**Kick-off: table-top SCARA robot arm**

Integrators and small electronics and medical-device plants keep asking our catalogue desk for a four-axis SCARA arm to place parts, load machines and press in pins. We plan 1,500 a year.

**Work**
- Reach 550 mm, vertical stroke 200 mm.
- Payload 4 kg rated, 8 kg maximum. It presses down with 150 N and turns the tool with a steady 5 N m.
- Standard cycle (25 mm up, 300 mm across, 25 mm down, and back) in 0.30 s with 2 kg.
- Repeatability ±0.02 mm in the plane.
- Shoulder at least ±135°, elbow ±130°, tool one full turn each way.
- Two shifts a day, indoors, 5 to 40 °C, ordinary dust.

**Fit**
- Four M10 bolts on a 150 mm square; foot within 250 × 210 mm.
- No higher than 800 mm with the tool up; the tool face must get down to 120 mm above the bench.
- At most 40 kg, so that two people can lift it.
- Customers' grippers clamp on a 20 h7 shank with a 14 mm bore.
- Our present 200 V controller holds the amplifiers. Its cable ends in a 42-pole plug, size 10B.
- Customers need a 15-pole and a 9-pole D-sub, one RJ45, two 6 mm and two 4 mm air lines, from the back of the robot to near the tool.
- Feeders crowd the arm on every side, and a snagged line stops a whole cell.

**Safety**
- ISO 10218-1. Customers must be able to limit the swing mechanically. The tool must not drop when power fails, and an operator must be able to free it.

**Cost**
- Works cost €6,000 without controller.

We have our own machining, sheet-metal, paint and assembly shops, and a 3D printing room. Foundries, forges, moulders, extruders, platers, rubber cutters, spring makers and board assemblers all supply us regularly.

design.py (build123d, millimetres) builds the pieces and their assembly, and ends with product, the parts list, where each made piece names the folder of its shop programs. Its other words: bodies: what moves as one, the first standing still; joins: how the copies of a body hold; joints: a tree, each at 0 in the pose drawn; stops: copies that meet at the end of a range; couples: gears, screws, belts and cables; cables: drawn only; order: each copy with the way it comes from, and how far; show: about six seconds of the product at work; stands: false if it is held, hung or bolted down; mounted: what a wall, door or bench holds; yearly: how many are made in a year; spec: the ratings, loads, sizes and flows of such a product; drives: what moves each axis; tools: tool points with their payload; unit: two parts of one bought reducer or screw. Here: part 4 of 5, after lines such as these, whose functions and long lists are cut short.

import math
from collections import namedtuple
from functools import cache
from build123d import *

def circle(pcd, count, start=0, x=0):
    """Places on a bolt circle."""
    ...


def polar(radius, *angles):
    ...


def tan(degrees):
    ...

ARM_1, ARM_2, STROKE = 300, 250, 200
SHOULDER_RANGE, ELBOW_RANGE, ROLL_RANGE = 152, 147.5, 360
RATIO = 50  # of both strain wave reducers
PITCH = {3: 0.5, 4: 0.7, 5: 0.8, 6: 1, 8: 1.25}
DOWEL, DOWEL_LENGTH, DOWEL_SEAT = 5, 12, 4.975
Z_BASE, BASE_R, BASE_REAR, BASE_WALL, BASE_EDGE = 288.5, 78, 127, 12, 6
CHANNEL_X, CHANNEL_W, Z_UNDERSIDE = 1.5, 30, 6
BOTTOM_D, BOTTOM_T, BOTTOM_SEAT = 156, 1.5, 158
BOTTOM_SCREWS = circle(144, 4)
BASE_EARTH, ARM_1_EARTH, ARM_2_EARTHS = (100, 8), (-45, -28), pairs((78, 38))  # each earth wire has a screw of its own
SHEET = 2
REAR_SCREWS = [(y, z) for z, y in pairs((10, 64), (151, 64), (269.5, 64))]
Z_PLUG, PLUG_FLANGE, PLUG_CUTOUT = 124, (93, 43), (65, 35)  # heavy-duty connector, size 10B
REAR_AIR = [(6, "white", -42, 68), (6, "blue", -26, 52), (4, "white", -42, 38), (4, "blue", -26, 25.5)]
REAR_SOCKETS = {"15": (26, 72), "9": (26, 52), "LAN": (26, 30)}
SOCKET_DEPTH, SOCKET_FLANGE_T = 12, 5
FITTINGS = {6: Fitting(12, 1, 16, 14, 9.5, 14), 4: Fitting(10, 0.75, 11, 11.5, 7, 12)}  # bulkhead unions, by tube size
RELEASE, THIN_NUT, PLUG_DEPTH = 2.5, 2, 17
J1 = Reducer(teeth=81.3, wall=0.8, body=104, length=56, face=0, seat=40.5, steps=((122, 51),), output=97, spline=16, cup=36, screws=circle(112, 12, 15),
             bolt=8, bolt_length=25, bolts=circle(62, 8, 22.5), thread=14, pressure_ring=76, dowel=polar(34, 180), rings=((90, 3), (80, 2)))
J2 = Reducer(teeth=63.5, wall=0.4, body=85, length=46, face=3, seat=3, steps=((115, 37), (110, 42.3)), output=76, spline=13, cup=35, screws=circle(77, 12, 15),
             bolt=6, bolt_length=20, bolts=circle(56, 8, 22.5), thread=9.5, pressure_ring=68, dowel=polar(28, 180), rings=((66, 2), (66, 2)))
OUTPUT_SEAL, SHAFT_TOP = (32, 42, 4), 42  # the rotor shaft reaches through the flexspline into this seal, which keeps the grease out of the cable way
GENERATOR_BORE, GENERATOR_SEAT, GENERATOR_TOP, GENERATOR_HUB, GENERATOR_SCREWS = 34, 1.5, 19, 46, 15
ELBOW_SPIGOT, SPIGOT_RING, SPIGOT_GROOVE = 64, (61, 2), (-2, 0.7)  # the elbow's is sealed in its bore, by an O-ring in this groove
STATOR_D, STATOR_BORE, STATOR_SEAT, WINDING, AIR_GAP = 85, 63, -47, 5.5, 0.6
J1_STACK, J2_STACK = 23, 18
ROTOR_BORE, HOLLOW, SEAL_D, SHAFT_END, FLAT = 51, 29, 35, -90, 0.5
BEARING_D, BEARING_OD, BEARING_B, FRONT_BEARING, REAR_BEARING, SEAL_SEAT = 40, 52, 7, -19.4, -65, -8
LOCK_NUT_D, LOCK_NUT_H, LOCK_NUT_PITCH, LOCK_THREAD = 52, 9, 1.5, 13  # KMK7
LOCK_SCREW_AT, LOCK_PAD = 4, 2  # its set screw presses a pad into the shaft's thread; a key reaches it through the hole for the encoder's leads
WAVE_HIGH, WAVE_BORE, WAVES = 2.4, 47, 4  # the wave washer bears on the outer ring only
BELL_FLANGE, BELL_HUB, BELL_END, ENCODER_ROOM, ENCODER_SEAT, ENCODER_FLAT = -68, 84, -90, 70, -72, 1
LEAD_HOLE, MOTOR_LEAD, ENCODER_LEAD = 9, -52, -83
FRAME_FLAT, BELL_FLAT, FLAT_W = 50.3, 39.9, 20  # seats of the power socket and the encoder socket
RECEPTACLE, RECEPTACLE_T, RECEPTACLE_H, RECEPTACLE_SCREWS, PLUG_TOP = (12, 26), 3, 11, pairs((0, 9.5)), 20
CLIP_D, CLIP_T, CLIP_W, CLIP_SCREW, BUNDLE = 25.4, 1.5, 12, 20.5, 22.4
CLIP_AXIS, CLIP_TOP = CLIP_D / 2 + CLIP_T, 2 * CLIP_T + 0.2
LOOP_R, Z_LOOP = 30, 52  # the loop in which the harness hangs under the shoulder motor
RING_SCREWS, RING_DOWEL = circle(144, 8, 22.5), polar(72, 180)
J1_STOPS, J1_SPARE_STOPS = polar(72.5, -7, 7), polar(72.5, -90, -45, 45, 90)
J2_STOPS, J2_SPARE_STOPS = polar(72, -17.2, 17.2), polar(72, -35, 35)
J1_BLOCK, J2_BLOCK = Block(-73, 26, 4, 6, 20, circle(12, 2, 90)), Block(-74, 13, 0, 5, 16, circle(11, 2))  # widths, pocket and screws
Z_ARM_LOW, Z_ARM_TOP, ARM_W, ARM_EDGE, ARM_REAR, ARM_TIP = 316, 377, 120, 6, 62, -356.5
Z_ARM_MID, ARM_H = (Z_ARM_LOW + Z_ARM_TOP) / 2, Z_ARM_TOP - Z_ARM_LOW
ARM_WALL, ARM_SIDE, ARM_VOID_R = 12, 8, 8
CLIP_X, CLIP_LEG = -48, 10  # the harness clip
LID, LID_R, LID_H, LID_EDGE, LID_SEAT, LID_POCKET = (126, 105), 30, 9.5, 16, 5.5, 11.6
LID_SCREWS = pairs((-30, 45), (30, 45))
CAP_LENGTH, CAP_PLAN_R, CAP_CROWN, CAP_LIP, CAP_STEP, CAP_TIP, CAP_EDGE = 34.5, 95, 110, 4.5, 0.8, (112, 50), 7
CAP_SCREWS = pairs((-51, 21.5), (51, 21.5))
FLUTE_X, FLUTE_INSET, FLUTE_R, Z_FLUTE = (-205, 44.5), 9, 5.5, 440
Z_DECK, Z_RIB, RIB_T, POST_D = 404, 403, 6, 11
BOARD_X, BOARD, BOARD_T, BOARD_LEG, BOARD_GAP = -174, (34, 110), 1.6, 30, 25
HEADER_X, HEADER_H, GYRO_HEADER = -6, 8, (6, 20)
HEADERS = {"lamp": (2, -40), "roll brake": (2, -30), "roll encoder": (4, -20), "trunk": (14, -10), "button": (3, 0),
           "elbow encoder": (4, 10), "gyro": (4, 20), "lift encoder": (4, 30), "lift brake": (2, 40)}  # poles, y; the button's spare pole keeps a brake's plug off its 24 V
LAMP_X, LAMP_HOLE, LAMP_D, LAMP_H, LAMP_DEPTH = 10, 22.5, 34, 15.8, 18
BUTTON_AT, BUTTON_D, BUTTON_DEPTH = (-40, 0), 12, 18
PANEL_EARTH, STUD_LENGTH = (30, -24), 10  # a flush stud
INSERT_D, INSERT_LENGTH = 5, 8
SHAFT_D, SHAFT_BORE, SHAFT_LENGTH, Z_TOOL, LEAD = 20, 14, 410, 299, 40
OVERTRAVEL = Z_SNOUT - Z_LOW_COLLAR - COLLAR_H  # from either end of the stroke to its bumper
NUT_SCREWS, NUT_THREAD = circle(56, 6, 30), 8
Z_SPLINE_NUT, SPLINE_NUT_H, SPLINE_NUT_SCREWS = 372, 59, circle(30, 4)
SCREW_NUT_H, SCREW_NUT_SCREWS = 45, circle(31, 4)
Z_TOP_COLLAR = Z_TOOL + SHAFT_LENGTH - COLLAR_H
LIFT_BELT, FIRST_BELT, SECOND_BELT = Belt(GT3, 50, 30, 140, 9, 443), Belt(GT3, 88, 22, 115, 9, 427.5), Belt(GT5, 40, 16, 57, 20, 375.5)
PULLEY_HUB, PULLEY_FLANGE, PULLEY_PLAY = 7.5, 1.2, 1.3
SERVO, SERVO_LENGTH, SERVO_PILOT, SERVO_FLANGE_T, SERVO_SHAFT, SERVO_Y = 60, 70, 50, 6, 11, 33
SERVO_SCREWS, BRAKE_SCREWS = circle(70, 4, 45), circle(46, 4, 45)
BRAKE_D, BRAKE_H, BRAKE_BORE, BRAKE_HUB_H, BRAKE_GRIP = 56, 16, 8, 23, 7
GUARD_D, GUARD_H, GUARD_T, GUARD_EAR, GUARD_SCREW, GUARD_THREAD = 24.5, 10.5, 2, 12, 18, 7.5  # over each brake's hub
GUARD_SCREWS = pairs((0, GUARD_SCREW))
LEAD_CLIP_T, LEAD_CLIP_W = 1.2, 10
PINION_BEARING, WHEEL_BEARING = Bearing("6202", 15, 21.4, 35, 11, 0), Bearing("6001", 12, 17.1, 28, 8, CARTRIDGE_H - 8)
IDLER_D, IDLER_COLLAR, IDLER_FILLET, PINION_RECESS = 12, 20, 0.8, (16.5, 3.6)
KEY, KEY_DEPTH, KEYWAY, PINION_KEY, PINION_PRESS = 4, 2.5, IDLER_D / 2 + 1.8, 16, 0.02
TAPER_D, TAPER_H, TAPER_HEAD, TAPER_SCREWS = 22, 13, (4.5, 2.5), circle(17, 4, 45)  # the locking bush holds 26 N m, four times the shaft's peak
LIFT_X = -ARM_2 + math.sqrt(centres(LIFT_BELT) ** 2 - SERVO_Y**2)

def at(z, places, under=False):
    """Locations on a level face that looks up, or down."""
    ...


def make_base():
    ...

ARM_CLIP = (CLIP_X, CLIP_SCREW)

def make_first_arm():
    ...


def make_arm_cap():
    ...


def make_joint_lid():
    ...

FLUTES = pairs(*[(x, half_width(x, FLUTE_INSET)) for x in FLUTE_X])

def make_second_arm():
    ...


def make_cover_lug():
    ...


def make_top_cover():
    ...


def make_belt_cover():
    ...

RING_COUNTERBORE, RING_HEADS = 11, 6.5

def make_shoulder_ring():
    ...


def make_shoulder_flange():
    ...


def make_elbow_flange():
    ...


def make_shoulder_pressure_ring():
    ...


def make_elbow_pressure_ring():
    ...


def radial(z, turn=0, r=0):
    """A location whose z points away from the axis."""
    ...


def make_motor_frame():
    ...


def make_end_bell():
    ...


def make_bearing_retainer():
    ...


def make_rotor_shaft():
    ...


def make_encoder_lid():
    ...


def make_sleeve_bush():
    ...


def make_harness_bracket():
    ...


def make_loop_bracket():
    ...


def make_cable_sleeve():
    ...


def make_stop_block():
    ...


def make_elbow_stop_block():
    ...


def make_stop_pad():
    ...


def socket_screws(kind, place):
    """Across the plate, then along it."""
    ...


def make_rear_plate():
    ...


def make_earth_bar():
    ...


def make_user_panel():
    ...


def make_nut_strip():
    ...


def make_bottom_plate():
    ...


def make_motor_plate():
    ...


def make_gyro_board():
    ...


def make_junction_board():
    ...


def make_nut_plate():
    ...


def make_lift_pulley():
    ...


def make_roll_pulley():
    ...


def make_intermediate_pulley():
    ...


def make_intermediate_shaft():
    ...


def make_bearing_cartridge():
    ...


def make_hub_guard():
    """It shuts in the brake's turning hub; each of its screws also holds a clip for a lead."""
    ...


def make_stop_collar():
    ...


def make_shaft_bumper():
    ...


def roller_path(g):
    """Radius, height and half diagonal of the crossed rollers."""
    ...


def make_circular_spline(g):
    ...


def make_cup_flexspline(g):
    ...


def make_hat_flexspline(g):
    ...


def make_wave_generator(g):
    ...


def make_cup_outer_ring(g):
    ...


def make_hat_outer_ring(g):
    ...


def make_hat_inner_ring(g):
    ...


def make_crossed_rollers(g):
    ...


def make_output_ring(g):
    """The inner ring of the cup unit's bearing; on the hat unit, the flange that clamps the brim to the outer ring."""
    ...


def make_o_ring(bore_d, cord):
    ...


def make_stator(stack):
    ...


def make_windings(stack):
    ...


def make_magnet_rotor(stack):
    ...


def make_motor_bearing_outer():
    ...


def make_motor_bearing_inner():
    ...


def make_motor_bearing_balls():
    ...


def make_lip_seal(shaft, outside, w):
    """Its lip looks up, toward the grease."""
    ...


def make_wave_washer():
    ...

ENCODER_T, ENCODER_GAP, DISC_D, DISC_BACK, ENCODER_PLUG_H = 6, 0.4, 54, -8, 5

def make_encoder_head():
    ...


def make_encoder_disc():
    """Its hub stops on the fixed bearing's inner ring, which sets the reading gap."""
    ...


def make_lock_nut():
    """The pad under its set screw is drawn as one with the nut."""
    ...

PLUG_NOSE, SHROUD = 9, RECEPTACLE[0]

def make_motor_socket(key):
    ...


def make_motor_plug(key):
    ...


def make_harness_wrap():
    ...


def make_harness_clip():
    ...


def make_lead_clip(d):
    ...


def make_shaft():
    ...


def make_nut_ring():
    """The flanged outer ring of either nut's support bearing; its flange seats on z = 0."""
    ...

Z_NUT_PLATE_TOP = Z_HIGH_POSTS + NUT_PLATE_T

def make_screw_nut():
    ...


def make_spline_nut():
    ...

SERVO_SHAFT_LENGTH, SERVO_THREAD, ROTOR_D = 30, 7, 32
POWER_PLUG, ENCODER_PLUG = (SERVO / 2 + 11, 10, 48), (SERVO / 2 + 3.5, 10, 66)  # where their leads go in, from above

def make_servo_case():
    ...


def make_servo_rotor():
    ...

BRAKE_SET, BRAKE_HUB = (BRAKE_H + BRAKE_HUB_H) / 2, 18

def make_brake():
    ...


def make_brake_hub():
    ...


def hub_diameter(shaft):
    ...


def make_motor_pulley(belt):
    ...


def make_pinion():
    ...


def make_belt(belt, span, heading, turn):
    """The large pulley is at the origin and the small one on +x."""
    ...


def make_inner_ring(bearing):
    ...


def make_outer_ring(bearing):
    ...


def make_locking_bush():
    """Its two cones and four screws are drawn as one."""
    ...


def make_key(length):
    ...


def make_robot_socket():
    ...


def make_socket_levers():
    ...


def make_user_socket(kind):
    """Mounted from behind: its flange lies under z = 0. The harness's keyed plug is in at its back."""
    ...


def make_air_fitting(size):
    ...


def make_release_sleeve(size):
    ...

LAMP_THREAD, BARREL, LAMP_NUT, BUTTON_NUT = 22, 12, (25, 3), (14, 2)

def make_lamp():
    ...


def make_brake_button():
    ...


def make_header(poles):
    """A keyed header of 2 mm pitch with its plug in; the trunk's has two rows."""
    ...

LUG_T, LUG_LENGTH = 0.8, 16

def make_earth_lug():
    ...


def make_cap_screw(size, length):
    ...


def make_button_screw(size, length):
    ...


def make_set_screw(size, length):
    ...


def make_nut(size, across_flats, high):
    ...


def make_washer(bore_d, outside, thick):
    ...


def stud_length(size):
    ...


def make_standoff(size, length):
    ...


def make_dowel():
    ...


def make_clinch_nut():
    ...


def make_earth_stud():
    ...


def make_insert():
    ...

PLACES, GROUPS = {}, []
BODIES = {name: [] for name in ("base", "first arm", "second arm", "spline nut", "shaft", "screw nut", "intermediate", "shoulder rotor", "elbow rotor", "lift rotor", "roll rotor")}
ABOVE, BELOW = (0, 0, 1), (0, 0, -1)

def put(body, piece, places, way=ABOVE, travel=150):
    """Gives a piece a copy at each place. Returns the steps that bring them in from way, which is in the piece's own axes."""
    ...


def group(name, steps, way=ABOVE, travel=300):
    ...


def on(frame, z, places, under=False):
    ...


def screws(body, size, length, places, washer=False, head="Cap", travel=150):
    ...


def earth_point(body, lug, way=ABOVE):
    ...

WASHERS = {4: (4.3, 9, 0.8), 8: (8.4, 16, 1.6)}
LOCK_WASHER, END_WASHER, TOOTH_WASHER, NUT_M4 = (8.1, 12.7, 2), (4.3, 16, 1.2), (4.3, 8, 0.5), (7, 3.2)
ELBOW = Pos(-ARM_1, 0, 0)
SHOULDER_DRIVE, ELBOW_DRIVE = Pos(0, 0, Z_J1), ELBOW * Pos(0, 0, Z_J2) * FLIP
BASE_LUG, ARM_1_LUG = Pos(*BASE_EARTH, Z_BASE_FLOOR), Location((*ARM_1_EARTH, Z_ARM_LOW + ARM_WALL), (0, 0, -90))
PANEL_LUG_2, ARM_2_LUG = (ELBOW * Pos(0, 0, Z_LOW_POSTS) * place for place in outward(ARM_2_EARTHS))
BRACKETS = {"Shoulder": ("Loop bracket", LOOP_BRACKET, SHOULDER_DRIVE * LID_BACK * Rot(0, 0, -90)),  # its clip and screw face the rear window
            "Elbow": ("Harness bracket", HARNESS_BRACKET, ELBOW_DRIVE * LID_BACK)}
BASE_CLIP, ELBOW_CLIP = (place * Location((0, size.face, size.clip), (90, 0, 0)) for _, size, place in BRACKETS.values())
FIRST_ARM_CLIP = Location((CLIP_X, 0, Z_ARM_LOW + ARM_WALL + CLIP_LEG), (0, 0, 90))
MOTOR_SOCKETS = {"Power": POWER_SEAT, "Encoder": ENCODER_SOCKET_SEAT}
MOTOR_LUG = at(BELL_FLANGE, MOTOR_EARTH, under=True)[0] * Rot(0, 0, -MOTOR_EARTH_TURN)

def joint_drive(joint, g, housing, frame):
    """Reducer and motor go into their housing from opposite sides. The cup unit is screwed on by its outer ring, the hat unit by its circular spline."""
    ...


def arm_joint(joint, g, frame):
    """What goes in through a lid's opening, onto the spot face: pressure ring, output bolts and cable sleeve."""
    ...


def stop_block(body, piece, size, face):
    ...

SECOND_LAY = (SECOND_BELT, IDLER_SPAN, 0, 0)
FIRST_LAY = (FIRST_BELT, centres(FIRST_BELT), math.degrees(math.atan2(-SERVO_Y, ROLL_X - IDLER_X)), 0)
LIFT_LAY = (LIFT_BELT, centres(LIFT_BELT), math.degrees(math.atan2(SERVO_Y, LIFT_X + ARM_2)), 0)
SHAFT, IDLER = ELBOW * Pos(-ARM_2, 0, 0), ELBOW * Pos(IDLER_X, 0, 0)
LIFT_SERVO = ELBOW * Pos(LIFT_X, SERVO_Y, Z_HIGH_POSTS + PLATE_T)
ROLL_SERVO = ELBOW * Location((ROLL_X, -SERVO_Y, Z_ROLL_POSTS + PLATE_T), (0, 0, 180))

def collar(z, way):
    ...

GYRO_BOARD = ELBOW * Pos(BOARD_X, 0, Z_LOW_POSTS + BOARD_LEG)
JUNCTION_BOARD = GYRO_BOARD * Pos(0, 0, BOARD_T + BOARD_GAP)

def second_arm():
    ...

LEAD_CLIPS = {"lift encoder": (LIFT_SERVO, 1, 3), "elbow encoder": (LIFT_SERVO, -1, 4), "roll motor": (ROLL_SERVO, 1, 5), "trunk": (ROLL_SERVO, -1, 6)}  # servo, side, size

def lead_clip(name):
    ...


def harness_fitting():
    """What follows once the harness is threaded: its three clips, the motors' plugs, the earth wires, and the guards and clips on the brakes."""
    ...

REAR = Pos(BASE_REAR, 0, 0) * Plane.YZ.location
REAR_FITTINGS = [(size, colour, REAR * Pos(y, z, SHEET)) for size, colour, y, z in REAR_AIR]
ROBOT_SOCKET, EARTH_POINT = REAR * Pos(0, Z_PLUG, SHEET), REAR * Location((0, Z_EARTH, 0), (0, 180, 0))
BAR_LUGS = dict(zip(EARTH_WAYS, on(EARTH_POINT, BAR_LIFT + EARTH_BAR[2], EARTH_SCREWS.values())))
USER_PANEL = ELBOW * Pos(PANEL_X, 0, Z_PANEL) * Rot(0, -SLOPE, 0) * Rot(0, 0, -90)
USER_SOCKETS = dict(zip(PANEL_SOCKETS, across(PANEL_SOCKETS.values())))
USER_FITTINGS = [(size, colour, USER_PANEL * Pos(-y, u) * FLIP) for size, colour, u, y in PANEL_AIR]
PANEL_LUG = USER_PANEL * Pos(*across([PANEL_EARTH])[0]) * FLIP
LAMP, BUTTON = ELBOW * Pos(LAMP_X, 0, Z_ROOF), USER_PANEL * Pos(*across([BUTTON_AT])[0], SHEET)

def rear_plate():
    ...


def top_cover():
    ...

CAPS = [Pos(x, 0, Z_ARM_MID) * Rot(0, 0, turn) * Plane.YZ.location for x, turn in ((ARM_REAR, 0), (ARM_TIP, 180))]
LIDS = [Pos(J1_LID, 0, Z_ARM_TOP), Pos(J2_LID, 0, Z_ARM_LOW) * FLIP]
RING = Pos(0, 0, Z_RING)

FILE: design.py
# Set screws, and all screws in reducers, motors and turning parts, get threadlocker.
# The harness comes ready-made. It is threaded through both sleeves, plugs first, ahead of harness_fitting; a cable has no step of its own
ORDER = [
    *put("base", "Base", Location()),
    *earth_point("base", BASE_LUG),
    *put("base", "Dowel", at(Z_BASE - DOWEL_LENGTH / 2, RING_DOWEL)),
    *group("shoulder drive", put("base", "Shoulder ring", RING) + joint_drive("Shoulder", J1, "base", SHOULDER_DRIVE)),
    *screws("base", 6, 20, on(RING, -RING_HEADS, RING_SCREWS)),
    *put("base", "Lock washer M8", on(RING, 0, J1_STOPS)),
    *screws("base", 8, 16, on(RING, LOCK_WASHER[2], J1_STOPS)),
    *group("first arm", [
        *put("first arm", "First arm", Location()),
        *[step for g, frame in ((J1, SHOULDER_DRIVE), (J2, ELBOW_DRIVE)) for step in put("first arm", "Dowel", on(frame, g.length - DOWEL_LENGTH / 2, g.dowel), BELOW)],
        *earth_point("first arm", ARM_1_LUG, (0, 1, 0)),
        *stop_block("first arm", "Stop block", J1_BLOCK, Pos(0, 0, Z_ARM_LOW)),
        *screws("first arm", 8, 12, on(ELBOW, Z_ARM_TOP, J2_STOPS), washer=True)]),
    *arm_joint("Shoulder", J1, SHOULDER_DRIVE),
    *put("first arm", "Standoff M5x10", Pos(*ARM_CLIP, Z_ARM_LOW + ARM_WALL)),
    *put("first arm", "Arm cap", CAPS),
    *screws("first arm", 4, 12, [place for cap in CAPS for place in on(cap, CAP_LIP, CAP_SCREWS)]),
    *second_arm(),
    *arm_joint("Elbow", J2, ELBOW_DRIVE),
    *harness_fitting(),
    *rear_plate(),
    *screws("base", 4, 8, on(REAR, SHEET, REAR_SCREWS), washer=True),
    *put("base", "Bottom plate", Pos(0, 0, Z_UNDERSIDE - BOTTOM_T), BELOW),
    *screws("base", 4, 8, at(Z_UNDERSIDE - BOTTOM_T, BOTTOM_SCREWS, under=True)),
    *put("first arm", "Joint lid", LIDS),
    *screws("first arm", 4, 12, [place for lid in LIDS for place in on(lid, LID_SEAT, LID_SCREWS)], head="Button"),
    *top_cover(),
    *screws("second arm", 4, 16, on(ELBOW, Z_FLUTE, FLUTES, under=True), head="Button"),
    *collar(Z_TOP_COLLAR, ABOVE)]


# ---- The harness is greased torsion cable with thin ETFE walls and soft PU tube, rated for 450 deg of twist either way in half a metre (900 deg/m)
# It has one clip on each link, and twists only where it runs straight along a joint's axis: 273 mm at the shoulder (560 deg/m) and 189 mm at the elbow (780 deg/m)
# A cable is drawn as its sheath, up to the mouth of its plug, and without the spare loop that lets a plate be lifted off
HARNESS_BEND, HARNESS_BOW, FORWARD, EARTH_D, EARTH = 27, 24, (-1, 0, 0), 2.5, "#9acd32 plastic"
Z_BASE_CLIP, Z_ELBOW_CLIP, Z_HIGH_RUN = BASE_CLIP.position.Z, ELBOW_CLIP.position.Z, FIRST_ARM_CLIP.position.Z + CLIP_AXIS
Z_DIP, DIP = 324, 40  # under the elbow the bundle dips into the lid's opening at this angle, which lengthens its straight


def spot(frame, x=0, y=0, z=0):
    return (frame * Pos(x, y, z)).position


def bent(body, d, *corners):
    """The points and headings of a cable that runs straight between corners and rounds each with 3.4 diameters."""
    corners = [Vector(corner) for corner in corners]
    ways = [(b - a).normalized() for a, b in zip(corners, corners[1:])]
    points = [(corners[0], ways[0])]
    for corner, before, after in zip(corners[1:], ways, ways[1:]):
        reach = 3.4 * d * tan(before.get_angle(after) / 2)
        points += [(corner - before * reach, before), (corner + after * reach, after)]
    return [[body, [round(v, 2) for v in point], [round(v, 3) for v in way]] for point, way in [*points, (corners[-1], ways[-1])]]


def into(frame, x, y, z, run):
    """The last two corners of a cable that arrives along a frame's z."""
    return spot(frame, x, y, z + run), spot(frame, x, y, z)


def cable(d, finish, through):
    return {"d": d, "finish": finish, "through": through}


def riser(d, lane, start):
    """From the rear plate down through the base's clip, round the loop and through the shoulder to the first arm's clip. Lane is the place in the bundle."""
    u, v = lane
    x = 2 * LOOP_R - u
    loop = [([x, v, Z_LOOP], BELOW), ([LOOP_R, v, Z_LOOP - LOOP_R + u], FORWARD), ([u, v, Z_LOOP], ABOVE)]
    arm = [([u, v, Z_HIGH_RUN - HARNESS_BEND], ABOVE), ([-HARNESS_BEND, v, Z_HIGH_RUN + u], FORWARD), ([CLIP_X - CLIP_W, v, Z_HIGH_RUN + u], FORWARD)]
    return [*bent("base", d, *start[::-1], (x, v, Vector(start[0]).Z), (x, v, Z_BASE_CLIP - CLIP_W / 2)), *[["base", *point] for point in loop], *[["first arm", *point] for point in arm]]


def harness(d, finish, lane, start, z_top, end):
    """A line that runs on through the elbow, and leaves the bundle at z_top."""
    u, v = lane
    sin, cos = math.sin(math.radians(DIP)), math.cos(math.radians(DIP))
    x, z, down = HARNESS_BEND - ARM_1, Z_DIP + HARNESS_BEND, (-cos, 0, -sin)  # the centre of the bend
    level = x + 2 * HARNESS_BEND * sin + (Z_ARM_MID - Z_DIP - 2 * HARNESS_BEND * (1 - cos)) / tan(DIP)  # where the bundle leaves the arm's middle
    arm = [([(CLIP_X + level) / 2, v + HARNESS_BOW, (Z_HIGH_RUN + Z_ARM_MID) / 2 + u], FORWARD), ([level, v, Z_ARM_MID + u], FORWARD),
           ([level - (HARNESS_BEND + u) * sin, v, Z_ARM_MID - HARNESS_BEND + (HARNESS_BEND + u) * cos], down),
           ([x + (HARNESS_BEND - u) * sin, v, z - (HARNESS_BEND - u) * cos], down), ([x, v, Z_DIP + u], FORWARD), ([u - ARM_1, v, z], ABOVE)]
    return cable(d, finish, [*riser(d, lane, start), *[["first arm", *point] for point in arm],
                             *bent("second arm", d, (u - ARM_1, v, Z_ELBOW_CLIP - CLIP_W / 2), (u - ARM_1, v, z_top), *end)])


def into_lug(lug, run=12):
    return spot(lug, 0, -LUG_LENGTH - run, 2.4), spot(lug, 0, -LUG_LENGTH, 2.4)


def first_arm_earth(lane, start):
    turn, end = into_lug(ARM_1_LUG, 30)
    y, z = lane[1], Z_HIGH_RUN + lane[0]
    branch = bent("first arm", EARTH_D, (CLIP_X - CLIP_W, y, z), (turn.X + 19, y, z), (turn.X, turn.Y, z), turn, end)
    return cable(EARTH_D, EARTH, riser(EARTH_D, lane, start) + branch[1:])


def pin(y, z, run=-30):
    """Into the back of the robot socket."""
    return into(ROBOT_SOCKET, y, z, -PLUG_DEPTH, run)


def header(name, z):
    """Out of a header of the junction board, up to a height."""
    top = spot(JUNCTION_BOARD, HEADER_X, HEADERS[name][1], BOARD_T + HEADER_H)
    return top, Vector(top.X, top.Y, z)


def aloft(*points):
    return [spot(ELBOW, *point) for point in points]


def clipped(name, run=18):
    """The corners before and behind a lead's clip, from the nose toward the elbow."""
    middle = spot(lead_clip(name), z=LEAD_CLIPS[name][2] / 2 + LEAD_CLIP_T)
    return middle - (run, 0, 0), middle + (run, 0, 0)


def user_cable(d, finish, lane, kind, over, z_top, run):
    """Over is the corner where a line turns down, on its way from the base's clip to the rear plate. Run is its last corner's distance from the panel's socket."""
    rear = into(REAR, *REAR_SOCKETS[kind], -SOCKET_DEPTH, -3.6 * d)
    return harness(d, finish, lane, [over, *rear], z_top, into(USER_PANEL, *USER_SOCKETS[kind], -SOCKET_DEPTH, -run))


def air_tube(size, colour, lane, over, z_top, run):
    (rear,), (panel,) = ([seat for *kind, seat in seats if kind == [size, colour]] for seats in (REAR_FITTINGS, USER_FITTINGS))
    f = FITTINGS[size]
    return harness(size, f"{colour} plastic", lane, [over, *into(rear, 0, 0, -f.length - RELEASE, -3.6 * size)], z_top, into(panel, 0, 0, f.high + RELEASE, run))


def lead(*corners, d=3):
    return cable(d, "grey plastic", bent("second arm", d, *corners))


def brake_lead(case):
    return into(case * radial(SERVO_LENGTH + BRAKE_H / 2), 0, 0, BRAKE_D / 2, 12)


def motor_plug(frame, kind, run):
    return into(frame * MOTOR_SOCKETS[kind], 0, 0, PLUG_TOP, run)


def inner_leads(body, frame):
    """From a hollow motor's sockets to its windings, its encoder and its earth screw."""
    power, encoder = (frame * seat for seat in MOTOR_SOCKETS.values())
    aside = ENCODER_LEAD - ENCODER_SEAT + ENCODER_T + ENCODER_PLUG_H / 2
    earth = spot(power, SHROUD / 2, 4, RECEPTACLE_H - 2)
    return [cable(5.5, "orange plastic", bent(body, 5.5, *into(power, 0, 0, -RECEPTACLE_T, STATOR_D / 2 - 2.2 - FRAME_FLAT + RECEPTACLE_T)[::-1])),
            cable(3.5, "black plastic", bent(body, 3.5, *into(encoder, aside, 0, -RECEPTACLE_T, ENCODER_ROOM / 2 - 1.5 - BELL_FLAT + RECEPTACLE_T)[::-1])),
            cable(EARTH_D, EARTH, bent(body, EARTH_D, earth, *into_lug(frame * MOTOR_LUG, 21.5)))]


def off_bar(way, run=10):
    """The first two corners of a wire that leaves the earth bar."""
    return into_lug(BAR_LUGS[way], run)[::-1]


def earth_tail(way, y, z):
    """A motor's earth core, or the screens' drain wire: it leaves its sheath just behind the socket's pins at (y, z), and goes to the bar."""
    sheath = spot(ROBOT_SOCKET, y, z, -PLUG_DEPTH - 3)
    return cable(EARTH_D, EARTH, bent("base", EARTH_D, *off_bar(way, 7), sheath + (0, 0, 14), sheath))


INNER, OUTER, GAPS = circle(5.4, 3, 60), circle(BUNDLE - 6, 8), polar((BUNDLE - EARTH_D) / 2, -21, 21)
CABLES = [
    harness(5.5, "orange plastic", OUTER[7], pin(-18, 8, -22), 573, [*aloft((78, 0, 573)), *motor_plug(ELBOW_DRIVE, "Power", 22)]),
    harness(4.5, "orange plastic", OUTER[0], [(72, 0, 146), *pin(0, 8, -14)], 596, [*aloft((LIFT_X + POWER_PLUG[0], SERVO_Y + POWER_PLUG[1], 595)), spot(LIFT_SERVO, *POWER_PLUG)]),
    harness(4.5, "orange plastic", INNER[2], pin(-6, 0), 589, [*aloft((-40, -33, 580)), *clipped("roll motor")[::-1], *into(ROLL_SERVO, *POWER_PLUG, 43.7)]),
    harness(6, "black plastic", OUTER[6], pin(-18, 0, -22), 591, [*aloft((-52, -27, 550)), *clipped("trunk")[::-1], *header("trunk", 538.2)[::-1]]),
    user_cable(5.5, "black plastic", OUTER[1], "15", (95, 30, 114), 603, 26),
    user_cable(4.5, "black plastic", INNER[0], "9", (88, 24, 106), 595, 21),
    user_cable(5, "green plastic", OUTER[2], "LAN", (76, 42, 104), 589, 17),
    air_tube(6, "white", OUTER[5], (89, -42, 110), 573, 20),
    air_tube(6, "blue", OUTER[3], (92, -28, 110), 583, 19),
    air_tube(4, "white", OUTER[4], (101, -28, 102), 580, 30),
    air_tube(4, "blue", INNER[1], (98, -11, 114), 587, 29),
    cable(5.5, "orange plastic", bent("base", 5.5, *pin(18, 8, -20)[::-1], *motor_plug(SHOULDER_DRIVE, "Power", 21))),
    cable(4, "black plastic", bent("base", 4, *pin(9, 8, -30)[::-1], *motor_plug(SHOULDER_DRIVE, "Encoder", 18))),
    cable(EARTH_D, EARTH, bent("base", EARTH_D, *off_bar("socket", 8), (100, -36, 140), (100, -30, Z_PLUG), pin(-28, 0)[1])),
    *[earth_tail(*tail) for tail in (("screens", -22, 1), ("elbow motor", -18, 10.5), ("roll motor", -7, 2), ("lift motor", 0, 10), ("shoulder motor", 18, 10.5))],
    cable(EARTH_D, EARTH, bent("base", EARTH_D, *off_bar("base"), (104, 42, 135), (104, 42, 90), (100, 2, 84), (107, -23, 84), *into_lug(BASE_LUG))),
    first_arm_earth(GAPS[0], [(70, -8, 151), *off_bar("first arm")[::-1]]),
    harness(EARTH_D, EARTH, GAPS[1], off_bar("second arm")[::-1], 563, [*aloft((ARM_2_EARTHS[1][0], 10, 563)), *into_lug(ARM_2_LUG)]),
    cable(EARTH_D, EARTH, bent("second arm", EARTH_D, *into_lug(PANEL_LUG, 5)[::-1], *aloft((-40, -30, 590), (60, -30, 560), (ARM_2_EARTHS[0][0], -10, 520)), *into_lug(PANEL_LUG_2))),
    lead(*header("lamp", 550), *aloft((-130, -52, 556), (-19, -52, 587)), *into(LAMP, 0, 0, -LAMP_DEPTH, -15), d=4),
    lead(*header("button", 535), *into(BUTTON, 0, 0, -BUTTON_DEPTH, -12)),
    lead(*header("roll brake", 524), *brake_lead(ROLL_SERVO)),
    lead(*header("roll encoder", 530), *into(ROLL_SERVO, *ENCODER_PLUG, 18)),
    lead(*header("lift brake", 539), *brake_lead(LIFT_SERVO * Rot(0, 0, 180))),
    lead(*header("lift encoder", 551.7), *clipped("lift encoder"), *into(LIFT_SERVO, *ENCODER_PLUG, 24.7)),
    lead(*header("elbow encoder", 530), *aloft((-150, 12, 530)), *clipped("elbow encoder"), *aloft((-25, 50, 504), (35, 50, 504), (74, 32, 500)), *motor_plug(ELBOW_DRIVE, "Encoder", 16), d=4),
    lead(*header("gyro", 517), *aloft((-145, GYRO_HEADER[1], 517), (-145, GYRO_HEADER[1], 490)), *into(GYRO_BOARD, *GYRO_HEADER, BOARD_T + HEADER_H, 11.4)),
    *inner_leads("base", SHOULDER_DRIVE), *inner_leads("second arm", ELBOW_DRIVE)]


# ---- What each piece is
GREY, BLUE, DARK = "#c8c8c8", "#2a2a9c", "#4a4c50"
MADE = {
    ("aluminium A356", GREY + " paint"): ["Base", "Second arm"],
    ("aluminium 6063-T6", GREY + " paint"): ["First arm"],
    ("ABS", GREY + " plastic"): ["Top cover", "Cover lug", "Arm cap", "Joint lid"],
    ("ABS", BLUE + " plastic"): ["Belt cover"],
    ("aluminium 6061-T6", "aluminium"): ["Shoulder flange", "Elbow flange", "Motor frame", "End bell", "Encoder lid", "Nut plate", "Lift pulley", "Roll pulley", "Intermediate pulley", "Bearing cartridge"],
    ("steel C45", "chrome"): ["Shoulder ring", "Stop collar"],
    ("alloy steel 42CrMo4", "steel"): ["Rotor shaft", "Intermediate shaft"],
    ("PA6", "black plastic"): ["Hub guard"],
    ("steel C45", "blackened steel"): ["Stop block", "Elbow stop block", "Shoulder pressure ring", "Elbow pressure ring"],
    ("steel DC01", GREY + " paint"): ["Rear plate", "Bottom plate"],
    ("steel DC01", DARK + " paint"): ["User panel"],
    ("steel DC01", "zinc steel"): ["Harness bracket", "Loop bracket", "Bearing retainer", "Motor plate", "Nut strip"],
    ("acetal (POM)", "white plastic"): ["Cable sleeve"],
    ("rubber NBR", "black rubber"): ["Stop pad", "Shaft bumper"],
    ("FR4", "green plastic"): ["Gyro board", "Junction board"],
    ("phosphor bronze", "bronze"): ["Sleeve bush"],
    ("brass C360", "tin"): ["Earth bar"]}
STANDARDS = {"Cap screw": "ISO4762", "Button screw": "ISO7380", "Set screw": "ISO4026", "Nut": "ISO4032", "Washer": "ISO7089"}


def bought(name, material, finish, grams, *threads, **more):
    return {"bought": name, "material": material, "finish": finish, "grams": grams, **({"threads": list(threads)} if threads else {}), **more}

def thread(d, start, end, pitch=None, male=False):
    return {"male": male, "d": d, "pitch": pitch or PITCH[d], "from": list(start), "to": list(end)}


def tapped_at(d, places, z0, z1):
    return [thread(d, (x, y, z0), (x, y, z1)) for x, y in places]


def tapped_across(d, z, inner, outer, turns=(0, 90)):
    return [thread(d, (*polar(outer / 2, turn)[0], z), (*polar(inner / 2, turn)[0], z)) for turn in turns]


def drive_pieces(joint, g, stack, size, torque, motor, grams):
    gear = f"strain wave reducer, hollow {'cup' if g is J1 else 'hat'} unit {size} with crossed roller bearing, {RATIO} to 1, {torque} N m"
    motor = f"frameless servo motor {STATOR_D} x {stack}, bore {ROTOR_BORE}, {motor}, 200 V"
    return {
        f"{joint} circular spline": bought(gear, "ductile iron", "grey steel", grams[0], *tapped_at(4, g.screws * (g is J2), g.face, g.spline)),
        f"{joint} flexspline": bought(gear, "alloy steel", "bright steel", grams[1]),
        f"{joint} wave generator": bought(gear, "bearing steel", "bright steel", grams[2], *tapped_across(4, GENERATOR_SCREWS, GENERATOR_BORE, GENERATOR_HUB)),
        f"{joint} bearing outer ring": bought(gear, "bearing steel", "bright steel", grams[3]),
        f"{joint} crossed rollers": bought(gear, "bearing steel", "ground steel", grams[4]),
        f"{joint} output ring": bought(gear, "bearing steel", "bright steel", grams[5], *tapped_at(g.bolt, g.bolts, g.length, g.length - g.thread)),
        f"{joint} stator": bought(motor, "laminated silicon steel", "steel", grams[6]),
        f"{joint} windings": bought(motor, "copper, potted", "copper", grams[7]),
        f"{joint} magnet rotor": bought(motor, "steel ring with neodymium magnets", "nickel", grams[8]),
        **({f"{joint} bearing inner ring": bought(gear, "bearing steel", "bright steel", grams[9])} if g is J2 else {})}


def pulley_name(belt, shaft):
    return f"timing pulley {belt.profile.pitch}GT, {belt.small} teeth, {belt.width} mm belt, bore {shaft}"


def motor_pulley(belt, grams):
    return bought(pulley_name(belt, SERVO_SHAFT), "aluminium 6061", "aluminium", grams, *tapped_across(4, PULLEY_HUB / 2, SERVO_SHAFT, hub_diameter(SERVO_SHAFT)))


def toothed_belt(belt, grams):
    pitch = belt.profile.pitch
    name = f"timing belt {pitch}GT, high torque, round-tooth {pitch} mm, {belt.width} wide, endless, {belt.teeth * pitch} long, {belt.teeth} teeth"
    return bought(name, "rubber", "black rubber", grams, flexible=True)


def standoff(size, length, grams):
    name = f"plated hexagon spacer bolt M{size} x {length}, stud {stud_length(size)} long"
    ends = thread(size, (0, 0, 0), (0, 0, -stud_length(size)), male=True), thread(size, (0, 0, length), (0, 0, length - min(stud_length(size), length - 1)))
    return {f"Standoff M{size}x{length}": bought(name, "brass", "chrome", grams, *ends)}


def panel_nut(size, pitch, across_flats, high, grams):
    return bought(f"thin panel nut M{size}x{pitch}, hexagon {across_flats}, {high} thick, brass", "brass", "nickel", grams, thread(size, (0, 0, 0), (0, 0, high), pitch))


def air_fitting(size, colour):
    f, name = FITTINGS[size], f"push-in bulkhead union for {size} mm tube, {colour} release sleeves, 10 bar"
    return {f"Air fitting {size} {colour}": bought(name, "brass", "chrome", 2.5 * size, thread(f.thread, (0, 0, 0), (0, 0, -f.length), f.pitch, male=True)),
            f"Release sleeve {size} {colour}": bought(name, "acetal (POM)", f"{colour} plastic", 1),
            f"Fitting nut M{f.thread}": panel_nut(f.thread, f.pitch, f.nut, THIN_NUT, {6: 1.1, 4: 0.8}[size])}


BEARING, ENCODER = "thin section bearing 40 x 52 x 7, radial, 3.4 kN, two shields, greased for life", "hollow absolute encoder, bore 35, 21 bit, battery-less multi-turn, 5 V, RS-485"
SCREW, SPLINE = f"rotary ball screw {SHAFT_D} x {LEAD}, two starts, on a hollow spline shaft {SHAFT_LENGTH} long", f"rotary ball spline nut {SHAFT_D} with support bearing, 66 N m"
SERVO_NAME = "AC servo motor 200 W, 200 V, 0.64 N m, 6000 rpm, 60 mm flange, battery-less multi-turn absolute encoder, rear shaft"
BRAKE_NAME = "spring-applied brake 1.3 N m, 24 V, 7 W, bore 8, flat"
SOCKET_NAME = "heavy-duty panel connector size 10B, 42 poles and earth, 10 A, 250 V, two levers"
SOCKET_NAMES = {"15": "D-sub panel socket, 15 poles, 1 A, with a keyed 2 mm plug behind", "9": "D-sub panel socket, 9 poles, 1 A, with a keyed 2 mm plug behind",
                "LAN": "RJ45 panel coupler, Cat 5e, shielded, with its plug behind"}
PIECES = {
    **{name: {"folder": name.lower().replace(" ", "_"), "material": material, "finish": finish} for (material, finish), names in MADE.items() for name in names},
    **drive_pieces("Shoulder", J1, J1_STACK, 32, 76, "2.4 N m, 750 W, 5000 rpm", (365, 110, 320, 1005, 80, 611, 290, 170, 191)),
    **drive_pieces("Elbow", J2, J2_STACK, 25, 39, "1.9 N m, 600 W, 6000 rpm", (175, 105, 170, 570, 80, 520, 227, 148, 156, 285)),
    **{f"O-ring {d}x{cord}": {"bought": f"ORING {d}x{cord}"} for d, cord in (*J1.rings, *J2.rings, SPIGOT_RING)},
    "Motor bearing outer ring": bought(BEARING, "bearing steel", "ground steel", 15.1),
    "Motor bearing balls": bought(BEARING, "steel balls in a brass cage", "brass", 3.5),
    "Motor bearing inner ring": bought(BEARING, "bearing steel", "ground steel", 13.3),
    "Wave washer": bought(f"narrow wave spring washer for a 52 bore, 51.6 x 47 x 0.5, {WAVES} waves, 3.4 high when free, 60 N at 2.4", "spring steel", "bright steel", 1.4, flexible=True),
    "Shaft seal": bought("rotary shaft seal 35 x 52 x 7, type A, fkm", "rubber", "black rubber", 17.9),
    "Output seal": bought("rotary shaft seal 32 x 42 x 4, type A, fkm", "rubber", "black rubber", 5),
    "Encoder head": bought(ENCODER, "aluminium", "black plastic", 30),
    "Encoder disc": bought(ENCODER, "stainless steel 304", "stainless steel", 72),
    "Lock nut KMK7": bought("self-locking bearing lock nut KMK7 with locking pad, M35x1.5, 52 x 9", "steel C45", "bright steel", 73,
                            thread(SEAL_D, (0, 0, 0), (0, 0, LOCK_NUT_H), LOCK_NUT_PITCH), *tapped_across(5, LOCK_SCREW_AT, SEAL_D + 2 * LOCK_PAD, LOCK_NUT_D, [0])),
    **{f"{kind} {half.split()[-1]}": bought(f"keyed latching {half}, {rating}", "PA6-GF30", "black plastic", 3)
       for kind, rating in (("Power", "3 poles and earth, 250 V, 15 A"), ("Encoder", "4 poles, screened, 30 V, 2 A")) for half in ("flange socket", "cable plug")},
    **{f"Lead clip {d}": bought(f"nylon P-clip {d} mm, 10 wide, M4, black", "pa6", "black plastic", round(0.35 + d / 20, 2), flexible=True) for _, _, d in LEAD_CLIPS.values()},
    "Harness clip": bought("nylon P-clip 25.4 mm, 12 wide, M5, black", "pa6", "black plastic", 2.4),
    "Harness wrap": bought("self-fusing silicone tape 12 x 0.5, three turns", "silicone", "#b0b0b0 plastic", 1.6),
    "Shaft": bought(SCREW, "bearing steel", "bright steel", 460),
    "Screw nut": bought(SCREW, "bearing steel", "ground steel", 260, *tapped_at(4, SCREW_NUT_SCREWS, 0, NUT_THREAD)),
    "Screw nut ring": bought(SCREW, "bearing steel", "ground steel", 150),
    "Spline nut": bought(SPLINE, "bearing steel", "ground steel", 300, *tapped_at(4, SPLINE_NUT_SCREWS, 0, NUT_THREAD)),
    "Spline nut ring": bought(SPLINE, "bearing steel", "ground steel", 150),
    "Servo case": bought(SERVO_NAME, "aluminium", "black paint", 680, *tapped_at(4, BRAKE_SCREWS, SERVO_LENGTH, SERVO_LENGTH - SERVO_THREAD)),
    "Servo rotor": bought(SERVO_NAME, "steel", "bright steel", 280),
    "Brake": bought(BRAKE_NAME, "mild steel S235", "zinc steel", 220, *tapped_at(4, GUARD_SCREWS, BRAKE_H, BRAKE_H - GUARD_THREAD)),
    "Brake hub": bought(BRAKE_NAME, "steel hub with a lined disc", "blackened steel", 45, *tapped_across(3, BRAKE_SET, BRAKE_BORE, BRAKE_HUB)),
    "Lift motor pulley": motor_pulley(LIFT_BELT, 24),
    "Roll motor pulley": motor_pulley(FIRST_BELT, 13),
    "Intermediate pinion": bought(pulley_name(SECOND_BELT, IDLER_D) + ", keyway, counterbored, no hub", "steel C45", "blackened steel", 54),
    "Lift belt": toothed_belt(LIFT_BELT, 9),
    "First roll belt": toothed_belt(FIRST_BELT, 8),
    "Second roll belt": toothed_belt(SECOND_BELT, 22),
    **{f"Bearing {b.name} {ring} ring": {"bought": f"BEARING {b.name}"} for b in (PINION_BEARING, WHEEL_BEARING) for ring in ("outer", "inner")},
    f"Key {KEY}x{PINION_KEY}": bought(f"parallel key DIN6885 A {KEY} x {KEY} x {PINION_KEY}, steel C45", "steel C45", "steel", 1.9),
    "Locking bush": bought(f"keyless taper locking bush {IDLER_D} x {TAPER_D} x {TAPER_H}, self-centring, four M2.5 screws, 26 N m", "steel C45", "bright steel", 26),
    "End washer": bought("large or penny washer M4, 16 x 1.2, zinc steel", "zinc steel", "zinc steel", 1.75),
    "Lock washer M8": bought("spring lock washer M8, DIN 7980, square section, 8.1 x 12.7 x 2", "zinc steel", "zinc steel", 1),
    "Tooth washer M4": bought("toothed lock washer M4, DIN 6797 A, 4.3 x 8 x 0.5", "zinc steel", "zinc steel", 0.14),
    "Robot socket": bought(SOCKET_NAME, "aluminium A380", "#6c7074 paint", 210),
    "Socket levers": bought(SOCKET_NAME, "PA6-GF30", DARK + " plastic", 32),
    **{f"Socket {kind}": bought(name, "zinc", "nickel", 12, *tapped_at(3, socket_screws(kind, (0, 0)), 0, -SOCKET_FLANGE_T)) for kind, name in SOCKET_NAMES.items()},
    **{name: piece for size, colour, _, _ in REAR_AIR for name, piece in air_fitting(size, colour).items()},
    **{f"Header {poles} pole": bought(f"keyed board header with plug, {poles} poles, 2 mm pitch, 2 A", "PA6", "white plastic", 0.2 * poles) for poles, _ in HEADERS.values()},
    "Lamp": bought("signal lamp 22 mm, LED, 24 V DC, 20 mA, amber dome", "PC", "#b4501e plastic", 15, thread(LAMP_THREAD, (0, 0, 0), (0, 0, -BARREL), 1, male=True)),
    "Lamp nut": panel_nut(LAMP_THREAD, 1, *LAMP_NUT, 4),
    "Brake button": bought("sealed momentary push button with a 12 mm barrel, 24 V, 2 A", "stainless steel 304", "stainless steel", 5.8, thread(BUTTON_D, (0, 0, 0), (0, 0, -BARREL), 0.75, male=True)),
    "Button nut": panel_nut(BUTTON_D, 0.75, *BUTTON_NUT, 1.1),
    "Earth lug": bought("bare crimp ring terminal M4, 1.5 to 2.5 mm2", "copper", "tin", 1.5),
    "Dowel": {"bought": f"ISO2338 {DOWEL}x{DOWEL_LENGTH}"},
    "Clinch nut M5": {"bought": "CLINCH M5"},
    "Earth stud": {"bought": f"STUD M4x{STUD_LENGTH}"},
    "Insert M4": {"bought": f"INSERT M4x{INSERT_LENGTH}"},
    **standoff(3, 5, 1.2), **standoff(3, BOARD_GAP, 5.6), **standoff(3, BOARD_LEG, 6.7), **standoff(5, CLIP_LEG, 4.8),
    **{f"{kind} M{size}": {"bought": f"{STANDARDS[kind]} M{size}", "finish": "zinc steel"} for kind, _, size in (name.partition(" M") for name in PLACES) if kind in STANDARDS}}


def names(piece):
    return [f"{piece}-{k + 1}" for k in range(len(PLACES[piece]))]


def hinge(name, parent, child, frame, reach=None, axis=ABOVE):
    return {"name": name, "type": "hinge", "on": parent, "moves": child, "at": list(frame.position), "axis": list(axis), **({"range": [-reach, reach]} if reach else {})}


JOINS = [
    *[[f"{joint} stator-1", frame, "glue"] for joint, frame in zip(("Shoulder", "Elbow"), names("Motor frame"))],
    *[[f"{joint} magnet rotor-1", shaft, "glue"] for joint, shaft in zip(("Shoulder", "Elbow"), names("Rotor shaft"))],
    # Seals are drawn at the size of their bores, without the rubber's oversize
    *[[seal, f"{joint} flange-1", "press"] for joint, seal in zip(("Shoulder", "Elbow"), names("Shaft seal"))],
    *[[seal, f"{joint} output ring-1", "press"] for joint, seal in zip(("Shoulder", "Elbow"), names("Output seal"))],
    *[[plug, socket, "snap"] for kind in MOTOR_SOCKETS for plug, socket in zip(names(f"{kind} plug"), names(f"{kind} socket"))],
    *[[nut, f"{bracket}-1", "press"] for nut, (bracket, _, _) in zip(names("Clinch nut M5"), BRACKETS.values())],
    ["Earth stud-1", "User panel-1", "press"],
    *[[wrap, clip, "clamp"] for wrap, clip in zip(names("Harness wrap"), names("Harness clip"))],
    *[[dowel, host, "press"] for dowel, host in zip(names("Dowel"), ("Base-1", "First arm-1", "First arm-1", "Second arm-1", "Second arm-1"))],
    *[[bush, lid, "press"] for bush, lid in zip(names("Sleeve bush"), names("Encoder lid"))],
    *[[pad, ("Stop block-1", "Elbow stop block-1")[k // 2], "glue"] for k, pad in enumerate(names("Stop pad"))],
    ["Bearing 6202 outer ring-1", "Bearing cartridge-1", "press"],
    *[[copy, "Intermediate shaft-1", "press"] for copy in ("Bearing 6202 inner ring-1", "Bearing 6001 inner ring-1", "Intermediate pinion-1")],
    *[["Locking bush-1", copy, "clamp"] for copy in ("Intermediate shaft-1", "Intermediate pulley-1")],
    ["Shaft bumper-1", "Roll pulley-1", "glue"], ["Shaft bumper-2", "Screw nut-1", "glue"],
    *[[collar, "Shaft-1", "clamp"] for collar in names("Stop collar")],
    *[[copy, "Top cover-1", "glue"] for copy in names("Cover lug") + names("Nut strip")],
    *[[lug, insert, "overmould"] for insert, lug in zip(names("Insert M4"), names("Cover lug"))],
    *[[copy, "Gyro board-1" if copy == names("Header 4 pole")[-1] else "Junction board-1", "solder"] for poles in (2, 3, 4, 14) for copy in names(f"Header {poles} pole")]]


def copies(piece, shape):
    return [place * shape for place in PLACES[piece]]


if __name__ == "__main__":
    assembly = Compound(children=[
        *copies("Base", make_base()),  # Base
        *copies("First arm", make_first_arm()),  # First arm
        *copies("Arm cap", make_arm_cap()),  # Arm cap
        *copies("Joint lid", make_joint_lid()),  # Joint lid
        *copies("Second arm", make_second_arm()),  # Second arm
        *copies("Top cover", make_top_cover()),  # Top cover
        *copies("Cover lug", make_cover_lug()),  # Cover lug
        *copies("Belt cover", make_belt_cover()),  # Belt cover
        *copies("Shoulder ring", make_shoulder_ring()),  # Shoulder ring
        *copies("Shoulder flange", make_shoulder_flange()),  # Shoulder flange
        *copies("Elbow flange", make_elbow_flange()),  # Elbow flange
        *copies("Motor frame", make_motor_frame()),  # Motor frame
        *copies("End bell", make_end_bell()),  # End bell
        *copies("Rotor shaft", make_rotor_shaft()),  # Rotor shaft
        *copies("Encoder lid", make_encoder_lid()),  # Encoder lid
        *copies("Sleeve bush", make_sleeve_bush()),  # Sleeve bush
        *copies("Bearing retainer", make_bearing_retainer()),  # Bearing retainer
        *copies("Harness bracket", make_harness_bracket()),  # Harness bracket
        *copies("Loop bracket", make_loop_bracket()),  # Loop bracket
        *copies("Cable sleeve", make_cable_sleeve()),  # Cable sleeve
        *copies("Shoulder pressure ring", make_shoulder_pressure_ring()),  # Shoulder pressure ring
        *copies("Elbow pressure ring", make_elbow_pressure_ring()),  # Elbow pressure ring
        *copies("Stop block", make_stop_block()),  # Stop block
        *copies("Elbow stop block", make_elbow_stop_block()),  # Elbow stop block
        *copies("Stop pad", make_stop_pad()),  # Stop pad
        *copies("Rear plate", make_rear_plate()),  # Rear plate
        *copies("Earth bar", make_earth_bar()),  # Earth bar
        *copies("User panel", make_user_panel()),  # User panel
        *copies("Nut strip", make_nut_strip()),  # Nut strip
        *copies("Bottom plate", make_bottom_plate()),  # Bottom plate
        *copies("Motor plate", make_motor_plate()),  # Motor plate
        *copies("Gyro board", make_gyro_board()),  # Gyro board
        *copies("Junction board", make_junction_board()),  # Junction board
        *copies("Nut plate", make_nut_plate()),  # Nut plate
        *copies("Lift pulley", make_lift_pulley()),  # Lift pulley
        *copies("Roll pulley", make_roll_pulley()),  # Roll pulley
        *copies("Intermediate pulley", make_intermediate_pulley()),  # Intermediate pulley
        *copies("Intermediate shaft", make_intermediate_shaft()),  # Intermediate shaft
        *copies("Bearing cartridge", make_bearing_cartridge()),  # Bearing cartridge
        *copies("Hub guard", make_hub_guard()),  # Hub guard
        *copies("Stop collar", make_stop_collar()),  # Stop collar
        *copies("Shaft bumper", make_shaft_bumper()),  # Shaft bumper
        *copies("Shoulder circular spline", make_circular_spline(J1)),  # Shoulder circular spline
        *copies("Shoulder flexspline", make_cup_flexspline(J1)),  # Shoulder flexspline
        *copies("Shoulder wave generator", make_wave_generator(J1)),  # Shoulder wave generator
        *copies("Shoulder bearing outer ring", make_cup_outer_ring(J1)),  # Shoulder bearing outer ring
        *copies("Shoulder crossed rollers", make_crossed_rollers(J1)),  # Shoulder crossed rollers
        *copies("Shoulder output ring", make_output_ring(J1)),  # Shoulder output ring
        *copies("Shoulder stator", make_stator(J1_STACK)),  # Shoulder stator
        *copies("Shoulder windings", make_windings(J1_STACK)),  # Shoulder windings
        *copies("Shoulder magnet rotor", make_magnet_rotor(J1_STACK)),  # Shoulder magnet rotor
        *copies("Elbow circular spline", make_circular_spline(J2)),  # Elbow circular spline
        *copies("Elbow flexspline", make_hat_flexspline(J2)),  # Elbow flexspline
        *copies("Elbow wave generator", make_wave_generator(J2)),  # Elbow wave generator
        *copies("Elbow bearing outer ring", make_hat_outer_ring(J2)),  # Elbow bearing outer ring
        *copies("Elbow bearing inner ring", make_hat_inner_ring(J2)),  # Elbow bearing inner ring
        *copies("Elbow crossed rollers", make_crossed_rollers(J2)),  # Elbow crossed rollers
        *copies("Elbow output ring", make_output_ring(J2)),  # Elbow output ring
        *copies("Elbow stator", make_stator(J2_STACK)),  # Elbow stator
        *copies("Elbow windings", make_windings(J2_STACK)),  # Elbow windings
        *copies("Elbow magnet rotor", make_magnet_rotor(J2_STACK)),  # Elbow magnet rotor
        *copies("Motor bearing outer ring", make_motor_bearing_outer()),  # Motor bearing outer ring
        *copies("Motor bearing balls", make_motor_bearing_balls()),  # Motor bearing balls
        *copies("Motor bearing inner ring", make_motor_bearing_inner()),  # Motor bearing inner ring
        *copies("Wave washer", make_wave_washer()),  # Wave washer
        *copies("Shaft seal", make_lip_seal(SEAL_D, BEARING_OD, BEARING_B)),  # Shaft seal
        *copies("Output seal", make_lip_seal(*OUTPUT_SEAL)),  # Output seal
        *copies("Encoder head", make_encoder_head()),  # Encoder head
        *copies("Encoder disc", make_encoder_disc()),  # Encoder disc
        *copies("Lock nut KMK7", make_lock_nut()),  # Lock nut KMK7
        *copies("Power socket", make_motor_socket(1)),  # Power socket
        *copies("Power plug", make_motor_plug(1)),  # Power plug
        *copies("Encoder socket", make_motor_socket(-1)),  # Encoder socket
        *copies("Encoder plug", make_motor_plug(-1)),  # Encoder plug
        *copies("Lead clip 3", make_lead_clip(3)),  # Lead clip 3
        *copies("Lead clip 4", make_lead_clip(4)),  # Lead clip 4
        *copies("Lead clip 5", make_lead_clip(5)),  # Lead clip 5
        *copies("Lead clip 6", make_lead_clip(6)),  # Lead clip 6
        *copies("Harness clip", make_harness_clip()),  # Harness clip
        *copies("Harness wrap", make_harness_wrap()),  # Harness wrap
        *copies("Shaft", make_shaft()),  # Shaft
        *copies("Screw nut", make_screw_nut()),  # Screw nut
        *copies("Spline nut", make_spline_nut()),  # Spline nut
        *copies("Servo case", make_servo_case()),  # Servo case
        *copies("Servo rotor", make_servo_rotor()),  # Servo rotor
        *copies("Brake", make_brake()),  # Brake
        *copies("Brake hub", make_brake_hub()),  # Brake hub
        *copies("Key 4x16", make_key(PINION_KEY)),  # Key 4x16
        *copies("Locking bush", make_locking_bush()),  # Locking bush
        *copies("Robot socket", make_robot_socket()),  # Robot socket
        *copies("Socket levers", make_socket_levers()),  # Socket levers
        *copies("Lamp", make_lamp()),  # Lamp
        *copies("Brake button", make_brake_button()),  # Brake button
        *copies("Earth lug", make_earth_lug()),  # Earth lug
        *copies("Dowel", make_dowel()),  # Dowel
        *copies("Screw nut ring", make_nut_ring()),  # Screw nut ring
        *copies("Spline nut ring", make_nut_ring()),  # Spline nut ring
        *copies("Bearing 6202 outer ring", make_outer_ring(PINION_BEARING)),  # Bearing 6202 outer ring
        *copies("Bearing 6202 inner ring", make_inner_ring(PINION_BEARING)),  # Bearing 6202 inner ring
        *copies("Bearing 6001 outer ring", make_outer_ring(WHEEL_BEARING)),  # Bearing 6001 outer ring
        *copies("Bearing 6001 inner ring", make_inner_ring(WHEEL_BEARING)),  # Bearing 6001 inner ring
        *copies("Lift motor pulley", make_motor_pulley(LIFT_BELT)),  # Lift motor pulley
        *copies("Roll motor pulley", make_motor_pulley(FIRST_BELT)),  # Roll motor pulley
        *copies("Intermediate pinion", make_pinion()),  # Intermediate pinion
        *copies("Lift belt", make_belt(*LIFT_LAY)),  # Lift belt
        *copies("First roll belt", make_belt(*FIRST_LAY)),  # First roll belt
        *copies("Second roll belt", make_belt(*SECOND_LAY)),  # Second roll belt
        *copies("O-ring 90x3", make_o_ring(*J1.rings[0])),  # O-ring 90x3
        *copies("O-ring 61x2", make_o_ring(*SPIGOT_RING)),  # O-ring 61x2
        *copies("O-ring 80x2", make_o_ring(*J1.rings[1])),  # O-ring 80x2
        *copies("O-ring 66x2", make_o_ring(*J2.rings[1])),  # O-ring 66x2
        *copies("Socket 15", make_user_socket("15")),  # Socket 15
        *copies("Socket 9", make_user_socket("9")),  # Socket 9
        *copies("Socket LAN", make_user_socket("LAN")),  # Socket LAN
        *copies("Header 2 pole", make_header(2)),  # Header 2 pole
        *copies("Header 3 pole", make_header(3)),  # Header 3 pole
        *copies("Header 4 pole", make_header(4)),  # Header 4 pole
        *copies("Header 14 pole", make_header(14)),  # Header 14 pole
        *copies("Air fitting 6 white", make_air_fitting(6)),  # Air fitting 6 white
        *copies("Release sleeve 6 white", make_release_sleeve(6)),  # Release sleeve 6 white
        *copies("Air fitting 6 blue", make_air_fitting(6)),  # Air fitting 6 blue
        *copies("Release sleeve 6 blue", make_release_sleeve(6)),  # Release sleeve 6 blue
        *copies("Air fitting 4 white", make_air_fitting(4)),  # Air fitting 4 white
        *copies("Release sleeve 4 white", make_release_sleeve(4)),  # Release sleeve 4 white
        *copies("Air fitting 4 blue", make_air_fitting(4)),  # Air fitting 4 blue
        *copies("Release sleeve 4 blue", make_release_sleeve(4)),  # Release sleeve 4 blue
        *copies("Fitting nut M12", make_nut(FITTINGS[6].thread, FITTINGS[6].nut, THIN_NUT)),  # Fitting nut M12
        *copies("Fitting nut M10", make_nut(FITTINGS[4].thread, FITTINGS[4].nut, THIN_NUT)),  # Fitting nut M10
        *copies("Button nut", make_nut(BUTTON_D, *BUTTON_NUT)),  # Button nut
        *copies("Lamp nut", make_nut(LAMP_THREAD, *LAMP_NUT)),  # Lamp nut
        *copies("Nut M4", make_nut(4, *NUT_M4)),  # Nut M4
        *copies("Nut M5", make_nut(5, 8, 4.7)),  # Nut M5
        *copies("Washer M4", make_washer(*WASHERS[4])),  # Washer M4
        *copies("Washer M8", make_washer(*WASHERS[8])),  # Washer M8
        *copies("Lock washer M8", make_washer(*LOCK_WASHER)),  # Lock washer M8
        *copies("Tooth washer M4", make_washer(*TOOTH_WASHER)),  # Tooth washer M4
        *copies("End washer", make_washer(*END_WASHER)),  # End washer
        *copies("Insert M4", make_insert()),  # Insert M4
        *copies("Clinch nut M5", make_clinch_nut()),  # Clinch nut M5
        *copies("Earth stud", make_earth_stud()),  # Earth stud
        *copies("Button screw M3x12", make_button_screw(3, 12)),  # Button screw M3x12
        *copies("Button screw M4x10", make_button_screw(4, 10)),  # Button screw M4x10
        *copies("Button screw M4x12", make_button_screw(4, 12)),  # Button screw M4x12
        *copies("Button screw M4x16", make_button_screw(4, 16)),  # Button screw M4x16
        *copies("Button screw M5x10", make_button_screw(5, 10)),  # Button screw M5x10
        *copies("Cap screw M3x6", make_cap_screw(3, 6)),  # Cap screw M3x6
        *copies("Cap screw M3x8", make_cap_screw(3, 8)),  # Cap screw M3x8
        *copies("Cap screw M3x10", make_cap_screw(3, 10)),  # Cap screw M3x10
        *copies("Cap screw M3x12", make_cap_screw(3, 12)),  # Cap screw M3x12
        *copies("Cap screw M3x16", make_cap_screw(3, 16)),  # Cap screw M3x16
        *copies("Cap screw M4x8", make_cap_screw(4, 8)),  # Cap screw M4x8
        *copies("Cap screw M4x10", make_cap_screw(4, 10)),  # Cap screw M4x10
        *copies("Cap screw M4x12", make_cap_screw(4, 12)),  # Cap screw M4x12
        *copies("Cap screw M4x16", make_cap_screw(4, 16)),  # Cap screw M4x16
        *copies("Cap screw M4x60", make_cap_screw(4, 60)),  # Cap screw M4x60
        *copies("Cap screw M5x16", make_cap_screw(5, 16)),  # Cap screw M5x16
        *copies("Cap screw M5x20", make_cap_screw(5, 20)),  # Cap screw M5x20
        *copies("Cap screw M6x20", make_cap_screw(6, 20)),  # Cap screw M6x20
        *copies("Cap screw M8x12", make_cap_screw(8, 12)),  # Cap screw M8x12
        *copies("Cap screw M8x16", make_cap_screw(8, 16)),  # Cap screw M8x16
        *copies("Cap screw M8x25", make_cap_screw(8, 25)),  # Cap screw M8x25
        *copies("Set screw M3x5", make_set_screw(3, 5)),  # Set screw M3x5
        *copies("Set screw M4x5", make_set_screw(4, 5)),  # Set screw M4x5
        *copies("Set screw M5x6", make_set_screw(5, 6)),  # Set screw M5x6
        *copies("Standoff M3x5", make_standoff(3, 5)),  # Standoff M3x5
        *copies("Standoff M3x25", make_standoff(3, 25)),  # Standoff M3x25
        *copies("Standoff M3x30", make_standoff(3, 30)),  # Standoff M3x30
        *copies("Standoff M5x10", make_standoff(5, 10)),  # Standoff M5x10
    ])

product = {
    "name": "SCARA robot, 550 mm reach",
    "yearly": 1500,
    "pieces": PIECES,
    "bodies": BODIES,
    "joins": JOINS,
    "joints": [
        hinge("shoulder", "base", "first arm", RING, SHOULDER_RANGE),
        hinge("elbow", "first arm", "second arm", ELBOW_DRIVE * Pos(0, 0, roller_path(J2)[1]), ELBOW_RANGE),
        hinge("roll", "second arm", "spline nut", SHAFT * Pos(0, 0, Z_DECK), ROLL_RANGE),
        {"name": "lift", "type": "slide", "on": "spline nut", "moves": "shaft", "at": list(spot(SHAFT, z=Z_DECK)), "axis": [0, 0, 1], "range": [-STROKE - OVERTRAVEL, OVERTRAVEL]},
        hinge("shoulder rotor", "base", "shoulder rotor", SHOULDER_DRIVE),
        hinge("elbow rotor", "second arm", "elbow rotor", ELBOW_DRIVE, axis=BELOW),
        hinge("screw nut", "second arm", "screw nut", SHAFT * Pos(0, 0, Z_NUT_PLATE_TOP)),
        hinge("lift rotor", "second arm", "lift rotor", LIFT_SERVO),
        hinge("intermediate", "second arm", "intermediate", IDLER * Pos(0, 0, Z_DECK)),
        hinge("roll rotor", "second arm", "roll rotor", ROLL_SERVO)],
    "stops": [{"joint": "lift", "at": -STROKE - OVERTRAVEL, "between": ["Stop collar-2", "Shaft bumper-2"]},
              {"joint": "lift", "at": OVERTRAVEL, "between": ["Stop collar-1", "Shaft bumper-1"]}],
    "couples": [
        *[{"follows": f"{joint.lower()} rotor", "drive": joint.lower(), "ratio": -RATIO, "between": [f"{joint} wave generator-1", f"{joint} flexspline-1"], "unit": True} for joint in ("Shoulder", "Elbow")],
        {"follows": "screw nut", "drive": "lift", "ratio": -360 / LEAD, "between": ["Screw nut-1", "Shaft-1"], "unit": True},
        {"follows": "lift rotor", "drive": "screw nut", "between": ["Lift motor pulley-1", "Lift pulley-1"], "belt": "Lift belt-1"},
        {"follows": "intermediate", "drive": "roll", "between": ["Intermediate pinion-1", "Roll pulley-1"], "belt": "Second roll belt-1"},
        {"follows": "roll rotor", "drive": "intermediate", "between": ["Roll motor pulley-1", "Intermediate pulley-1"], "belt": "First roll belt-1"}],
